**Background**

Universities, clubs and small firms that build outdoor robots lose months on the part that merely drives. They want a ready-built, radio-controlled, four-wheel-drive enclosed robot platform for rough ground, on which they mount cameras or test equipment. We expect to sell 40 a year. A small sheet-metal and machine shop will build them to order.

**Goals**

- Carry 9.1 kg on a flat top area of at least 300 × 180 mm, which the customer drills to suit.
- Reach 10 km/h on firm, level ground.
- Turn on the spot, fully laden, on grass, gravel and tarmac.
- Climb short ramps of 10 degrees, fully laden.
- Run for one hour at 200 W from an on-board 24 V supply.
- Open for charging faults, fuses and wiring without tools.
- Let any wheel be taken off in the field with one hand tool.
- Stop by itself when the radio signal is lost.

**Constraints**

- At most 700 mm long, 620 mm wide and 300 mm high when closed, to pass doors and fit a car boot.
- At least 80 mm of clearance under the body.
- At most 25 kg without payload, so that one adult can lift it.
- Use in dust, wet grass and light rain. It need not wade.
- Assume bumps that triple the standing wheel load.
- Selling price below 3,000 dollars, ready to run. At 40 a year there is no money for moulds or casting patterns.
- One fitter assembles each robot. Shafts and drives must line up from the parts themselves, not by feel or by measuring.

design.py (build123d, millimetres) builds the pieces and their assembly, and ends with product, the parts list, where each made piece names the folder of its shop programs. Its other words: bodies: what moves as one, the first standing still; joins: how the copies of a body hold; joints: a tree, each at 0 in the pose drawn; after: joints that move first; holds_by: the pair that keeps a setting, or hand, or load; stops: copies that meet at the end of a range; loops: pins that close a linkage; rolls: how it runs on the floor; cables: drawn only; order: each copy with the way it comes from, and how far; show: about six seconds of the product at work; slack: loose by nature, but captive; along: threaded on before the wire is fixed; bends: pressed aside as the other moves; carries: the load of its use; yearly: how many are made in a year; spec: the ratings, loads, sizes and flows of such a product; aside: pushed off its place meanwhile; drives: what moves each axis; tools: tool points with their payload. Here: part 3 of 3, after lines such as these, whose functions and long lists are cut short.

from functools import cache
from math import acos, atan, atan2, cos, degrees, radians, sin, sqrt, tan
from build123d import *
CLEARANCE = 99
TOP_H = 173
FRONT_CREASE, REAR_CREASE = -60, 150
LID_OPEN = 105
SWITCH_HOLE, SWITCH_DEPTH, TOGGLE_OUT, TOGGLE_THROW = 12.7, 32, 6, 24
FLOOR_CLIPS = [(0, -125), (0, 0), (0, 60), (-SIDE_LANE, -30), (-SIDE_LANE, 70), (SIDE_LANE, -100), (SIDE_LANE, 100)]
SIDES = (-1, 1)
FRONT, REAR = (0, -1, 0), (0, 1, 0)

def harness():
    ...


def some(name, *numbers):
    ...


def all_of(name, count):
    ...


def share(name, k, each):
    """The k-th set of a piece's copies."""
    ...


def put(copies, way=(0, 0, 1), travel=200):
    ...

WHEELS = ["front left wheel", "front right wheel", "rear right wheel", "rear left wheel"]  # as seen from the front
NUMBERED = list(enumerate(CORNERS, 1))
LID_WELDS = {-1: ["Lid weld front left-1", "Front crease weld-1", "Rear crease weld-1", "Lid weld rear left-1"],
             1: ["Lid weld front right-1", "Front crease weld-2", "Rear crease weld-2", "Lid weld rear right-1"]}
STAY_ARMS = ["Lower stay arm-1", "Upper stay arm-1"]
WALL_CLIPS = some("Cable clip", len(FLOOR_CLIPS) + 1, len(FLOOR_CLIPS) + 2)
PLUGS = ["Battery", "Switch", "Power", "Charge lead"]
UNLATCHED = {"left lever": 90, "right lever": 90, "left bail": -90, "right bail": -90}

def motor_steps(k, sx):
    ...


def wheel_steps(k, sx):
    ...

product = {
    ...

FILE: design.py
    # A laden pivot turn takes 3.7 N m and 7.0 A, over the rating and under the peak; the protectors end such work when a motor has grown hot.
    "drives": [{"joint": wheel, "by": [f"Gear motor-{k}", f"Motor shaft-{k}"], "rated": 0.95, "peak": 6.8, "speed": 1440} for k, wheel in enumerate(WHEELS, 1)],
    "rolls": {"along": [0, -1, 0], "wheels": [[wheel, f"Tyre-{k}"] for k, wheel in enumerate(WHEELS, 1)]},
    "tools": [{"on": "Lid-1", "at": [0, (FRONT_CREASE + REAR_CREASE) / 2, CLEARANCE + TOP_H], "payload_kg": 9.1}],
    "carries": [{"on": ["Lid-1"], "newtons": 89}],
    # 24 V rail: two 12 V 14 Ah batteries in series, 8.4 A at rated load, 28 A in a pivot turn and 50 A for seconds; 10 AWG to the fuse board,
    # through the 50 A main switch, to the driver's B+ and B-. The 30 A fuse is no larger than the weakest contacts (XT60 30 A, receptacles 32 A).
    # Motors: the two at +x on the driver's M1, the two at -x on M2, in twin ferrules; each has its own 16 AWG pair and plug, with no switch in it;
    # 2.1 A rated and 13 A stalled. The driver limits each channel to 25 A for seconds, and to 12 A for good.
    # The sides face opposite ways, so the red leads go to M1A and M2B.
    # 5 V rail: the driver's own 1 A output feeds the receiver's 50 mA by one 20 AWG lead, through the four protectors in series.
    # Two leads of signal and ground bring back throttle and steering.
    # Overload: a hot motor opens its protector, the receiver goes dead, and the driver times out and brakes all four wheels at once; laden on 15 degrees
    # it then creeps at about 0.5 m/s. Nothing starts again until the protector's button is pressed, with the lid up and the main switch off.
    # Charging: 24 V 2 A from the capped side socket by a 20 AWG pair and a 3 A fuse, ahead of the switch. A coaxial lead joins receiver and antenna.
    # Stop: the main switch cuts all drives, and the receiver commands zero when the signal is lost.
    "cables": harness(),
    "order": [
        put(["Tub-1"]),
        put(all_of("Stud", 4) + all_of("Standoff", 8), (0, 0, -1), 20),
        put(all_of("Inner plate", 2)),
        # The latches' nuts are pressed into the rear wall while it is a loose, flat plate.
        {"group": "rear wall", "steps": [put(["Rear wall-1"]), put(all_of("Latch nut", 4), FRONT, 10)]},
        put(["Front wall-1"], FRONT, 20), put(["@rear wall"], REAR, 20),
        put(all_of("Stitch weld", 3) + some("Edge weld", 1, 2) + all_of("Front plug weld", 2), FRONT, 10),
        put(["Seam weld-1"] + some("Edge weld", 3, 4) + all_of("Rear plug weld", 2), REAR, 10),
        put(some("Corner weld", 1, 4), (-1, 0, 0), 10), put(some("Corner weld", 2, 3), (1, 0, 0), 10),
        # The side walls' seats are now bored, and the inner plates' reamed and faced in line with them. Then the rivet nuts are set, from outside.
        *[put(share("Block nut", k, 3), (sx, 0, 0), 20) for k, (sx, _) in NUMBERED],
        {"group": "hinge", "steps": [put(["Wall leaf-1", "Lid leaf-1"]),
                                     {"put": all_of("Wall leaf nut", 4), "path": [[0, -0.95, 0], [0, 0, 20]]},
                                     {"put": all_of("Lid leaf nut", 3), "path": [[0, 0.95, 0], [0, 0, 20]]}]},
        put(["@hinge"], FRONT, 20), put(all_of("Hinge screw", 4), REAR, 20),
        *[put([f"Latch base-{k}", f"Latch lever-{k}", f"Latch bail-{k}"], REAR, 20) for k in (1, 2)],
        {**put(all_of("Latch screw", 4), REAR, 20), "aside": {copy: [0, 0, 40] for copy in all_of("Latch lever", 2) + all_of("Latch bail", 2)}},
        *[step for k, (sx, _) in NUMBERED for step in motor_steps(k, sx)],
        put(["Main switch-1", "Toggle-1"], (-1, 0, 0), 40), put(["Switch nut-1"], (1, 0, 0), 40),
        put(["Charging socket-1"], (1, 0, 0), 30), put(["Socket nut-1"], (-1, 0, 0), 20), put(["Socket cap-1"], (1, 0, 0), 20),
        put(["Antenna socket-1"], (1, 0, 0), 20), put(["Antenna nut-1"], (-1, 0, 0), 20), put(["Antenna-1"], (-1, 0, 0), 20),
        {"group": "fuse board", "steps": [put(["Fuse board-1"]), put([f"{name} socket-1" for name in PLUGS], travel=20)]},
        put(["@fuse board"]), put(["Driver board-1", "Driver heat sink-1", "Driver terminals-1"]), put(all_of("Board screw", 8)),
        put(all_of("Battery pad", 4) + all_of("Cable clip", len(FLOOR_CLIPS)) + ["Receiver pad-1"]),
        *[put([clip], (-sx, 0, 0), 20) for sx, clip in zip(SIDES, WALL_CLIPS)],
        put(["Receiver-1"]), put(all_of("Servo plug", 3), REAR, 15),
        put(all_of("Battery", 2)),
        *[step for k in (1, 2) for step in (
            {"group": f"strap {k}", "steps": [put([f"Battery strap-{k}"]), put(share("Battery pad", 2 + k, 2), (0, 0, -1), 120)]}, put([f"@strap {k}"]))],
        put(all_of("Strap nut", 4)),
        *[{"put": [f"Motor plug-{k}"], "path": [[sx * 5, 0, 0], [0, 0, 200]]} for k, (sx, _) in NUMBERED],
        put([f"{name} plug-1" for name in PLUGS]), put(all_of("Blade terminal", 4), REAR, 15),
        {"group": "lid", "steps": [put(["Lid-1"]), put(LID_WELDS[-1], (-1, 0, 0), 10), put(LID_WELDS[1], (1, 0, 0), 10), put(["Stay lug-1"], (0, 0, -1), 80),
                                   put(STAY_ARMS + all_of("Stay foot", 2), (0, 0, -1), 100), put(["Stay screw-2"], (1, 0, 0), 20),
                                   put(all_of("Keeper nut", 4), FRONT, 10), put(all_of("Keeper", 2), REAR, 10), put(all_of("Keeper screw", 4), REAR, 10)]},
        {**put(["@lid"], travel=160), "aside": {bail: [0, 6, 0] for bail in all_of("Latch bail", 2)}},
        put(all_of("Lid screw", 3), FRONT, 15), put(["Stay screw-1"], (-1, 0, 0), 20),
        *[step for k, (sx, _) in NUMBERED for step in wheel_steps(k, sx)],
    ],
    "show": [
        {"move": {"main switch": TOGGLE_THROW}, "seconds": 0.3},
        {"move": {"roll": 800}, "seconds": 1.6},
        {"move": {"roll": 0}, "seconds": 1.6},
        {"move": {"left lever": 55, "right lever": 55, "left bail": -29, "right bail": -29}, "seconds": 0.5},
        {"move": UNLATCHED, "seconds": 0.4},
        {"move": {"lid": LID_OPEN}, "seconds": 1.6},
    ],
    "spec": {"size": [559, 630, 272], "grams": 22700, "volts": 24, "watts": 200, "run_hours": 1},
}
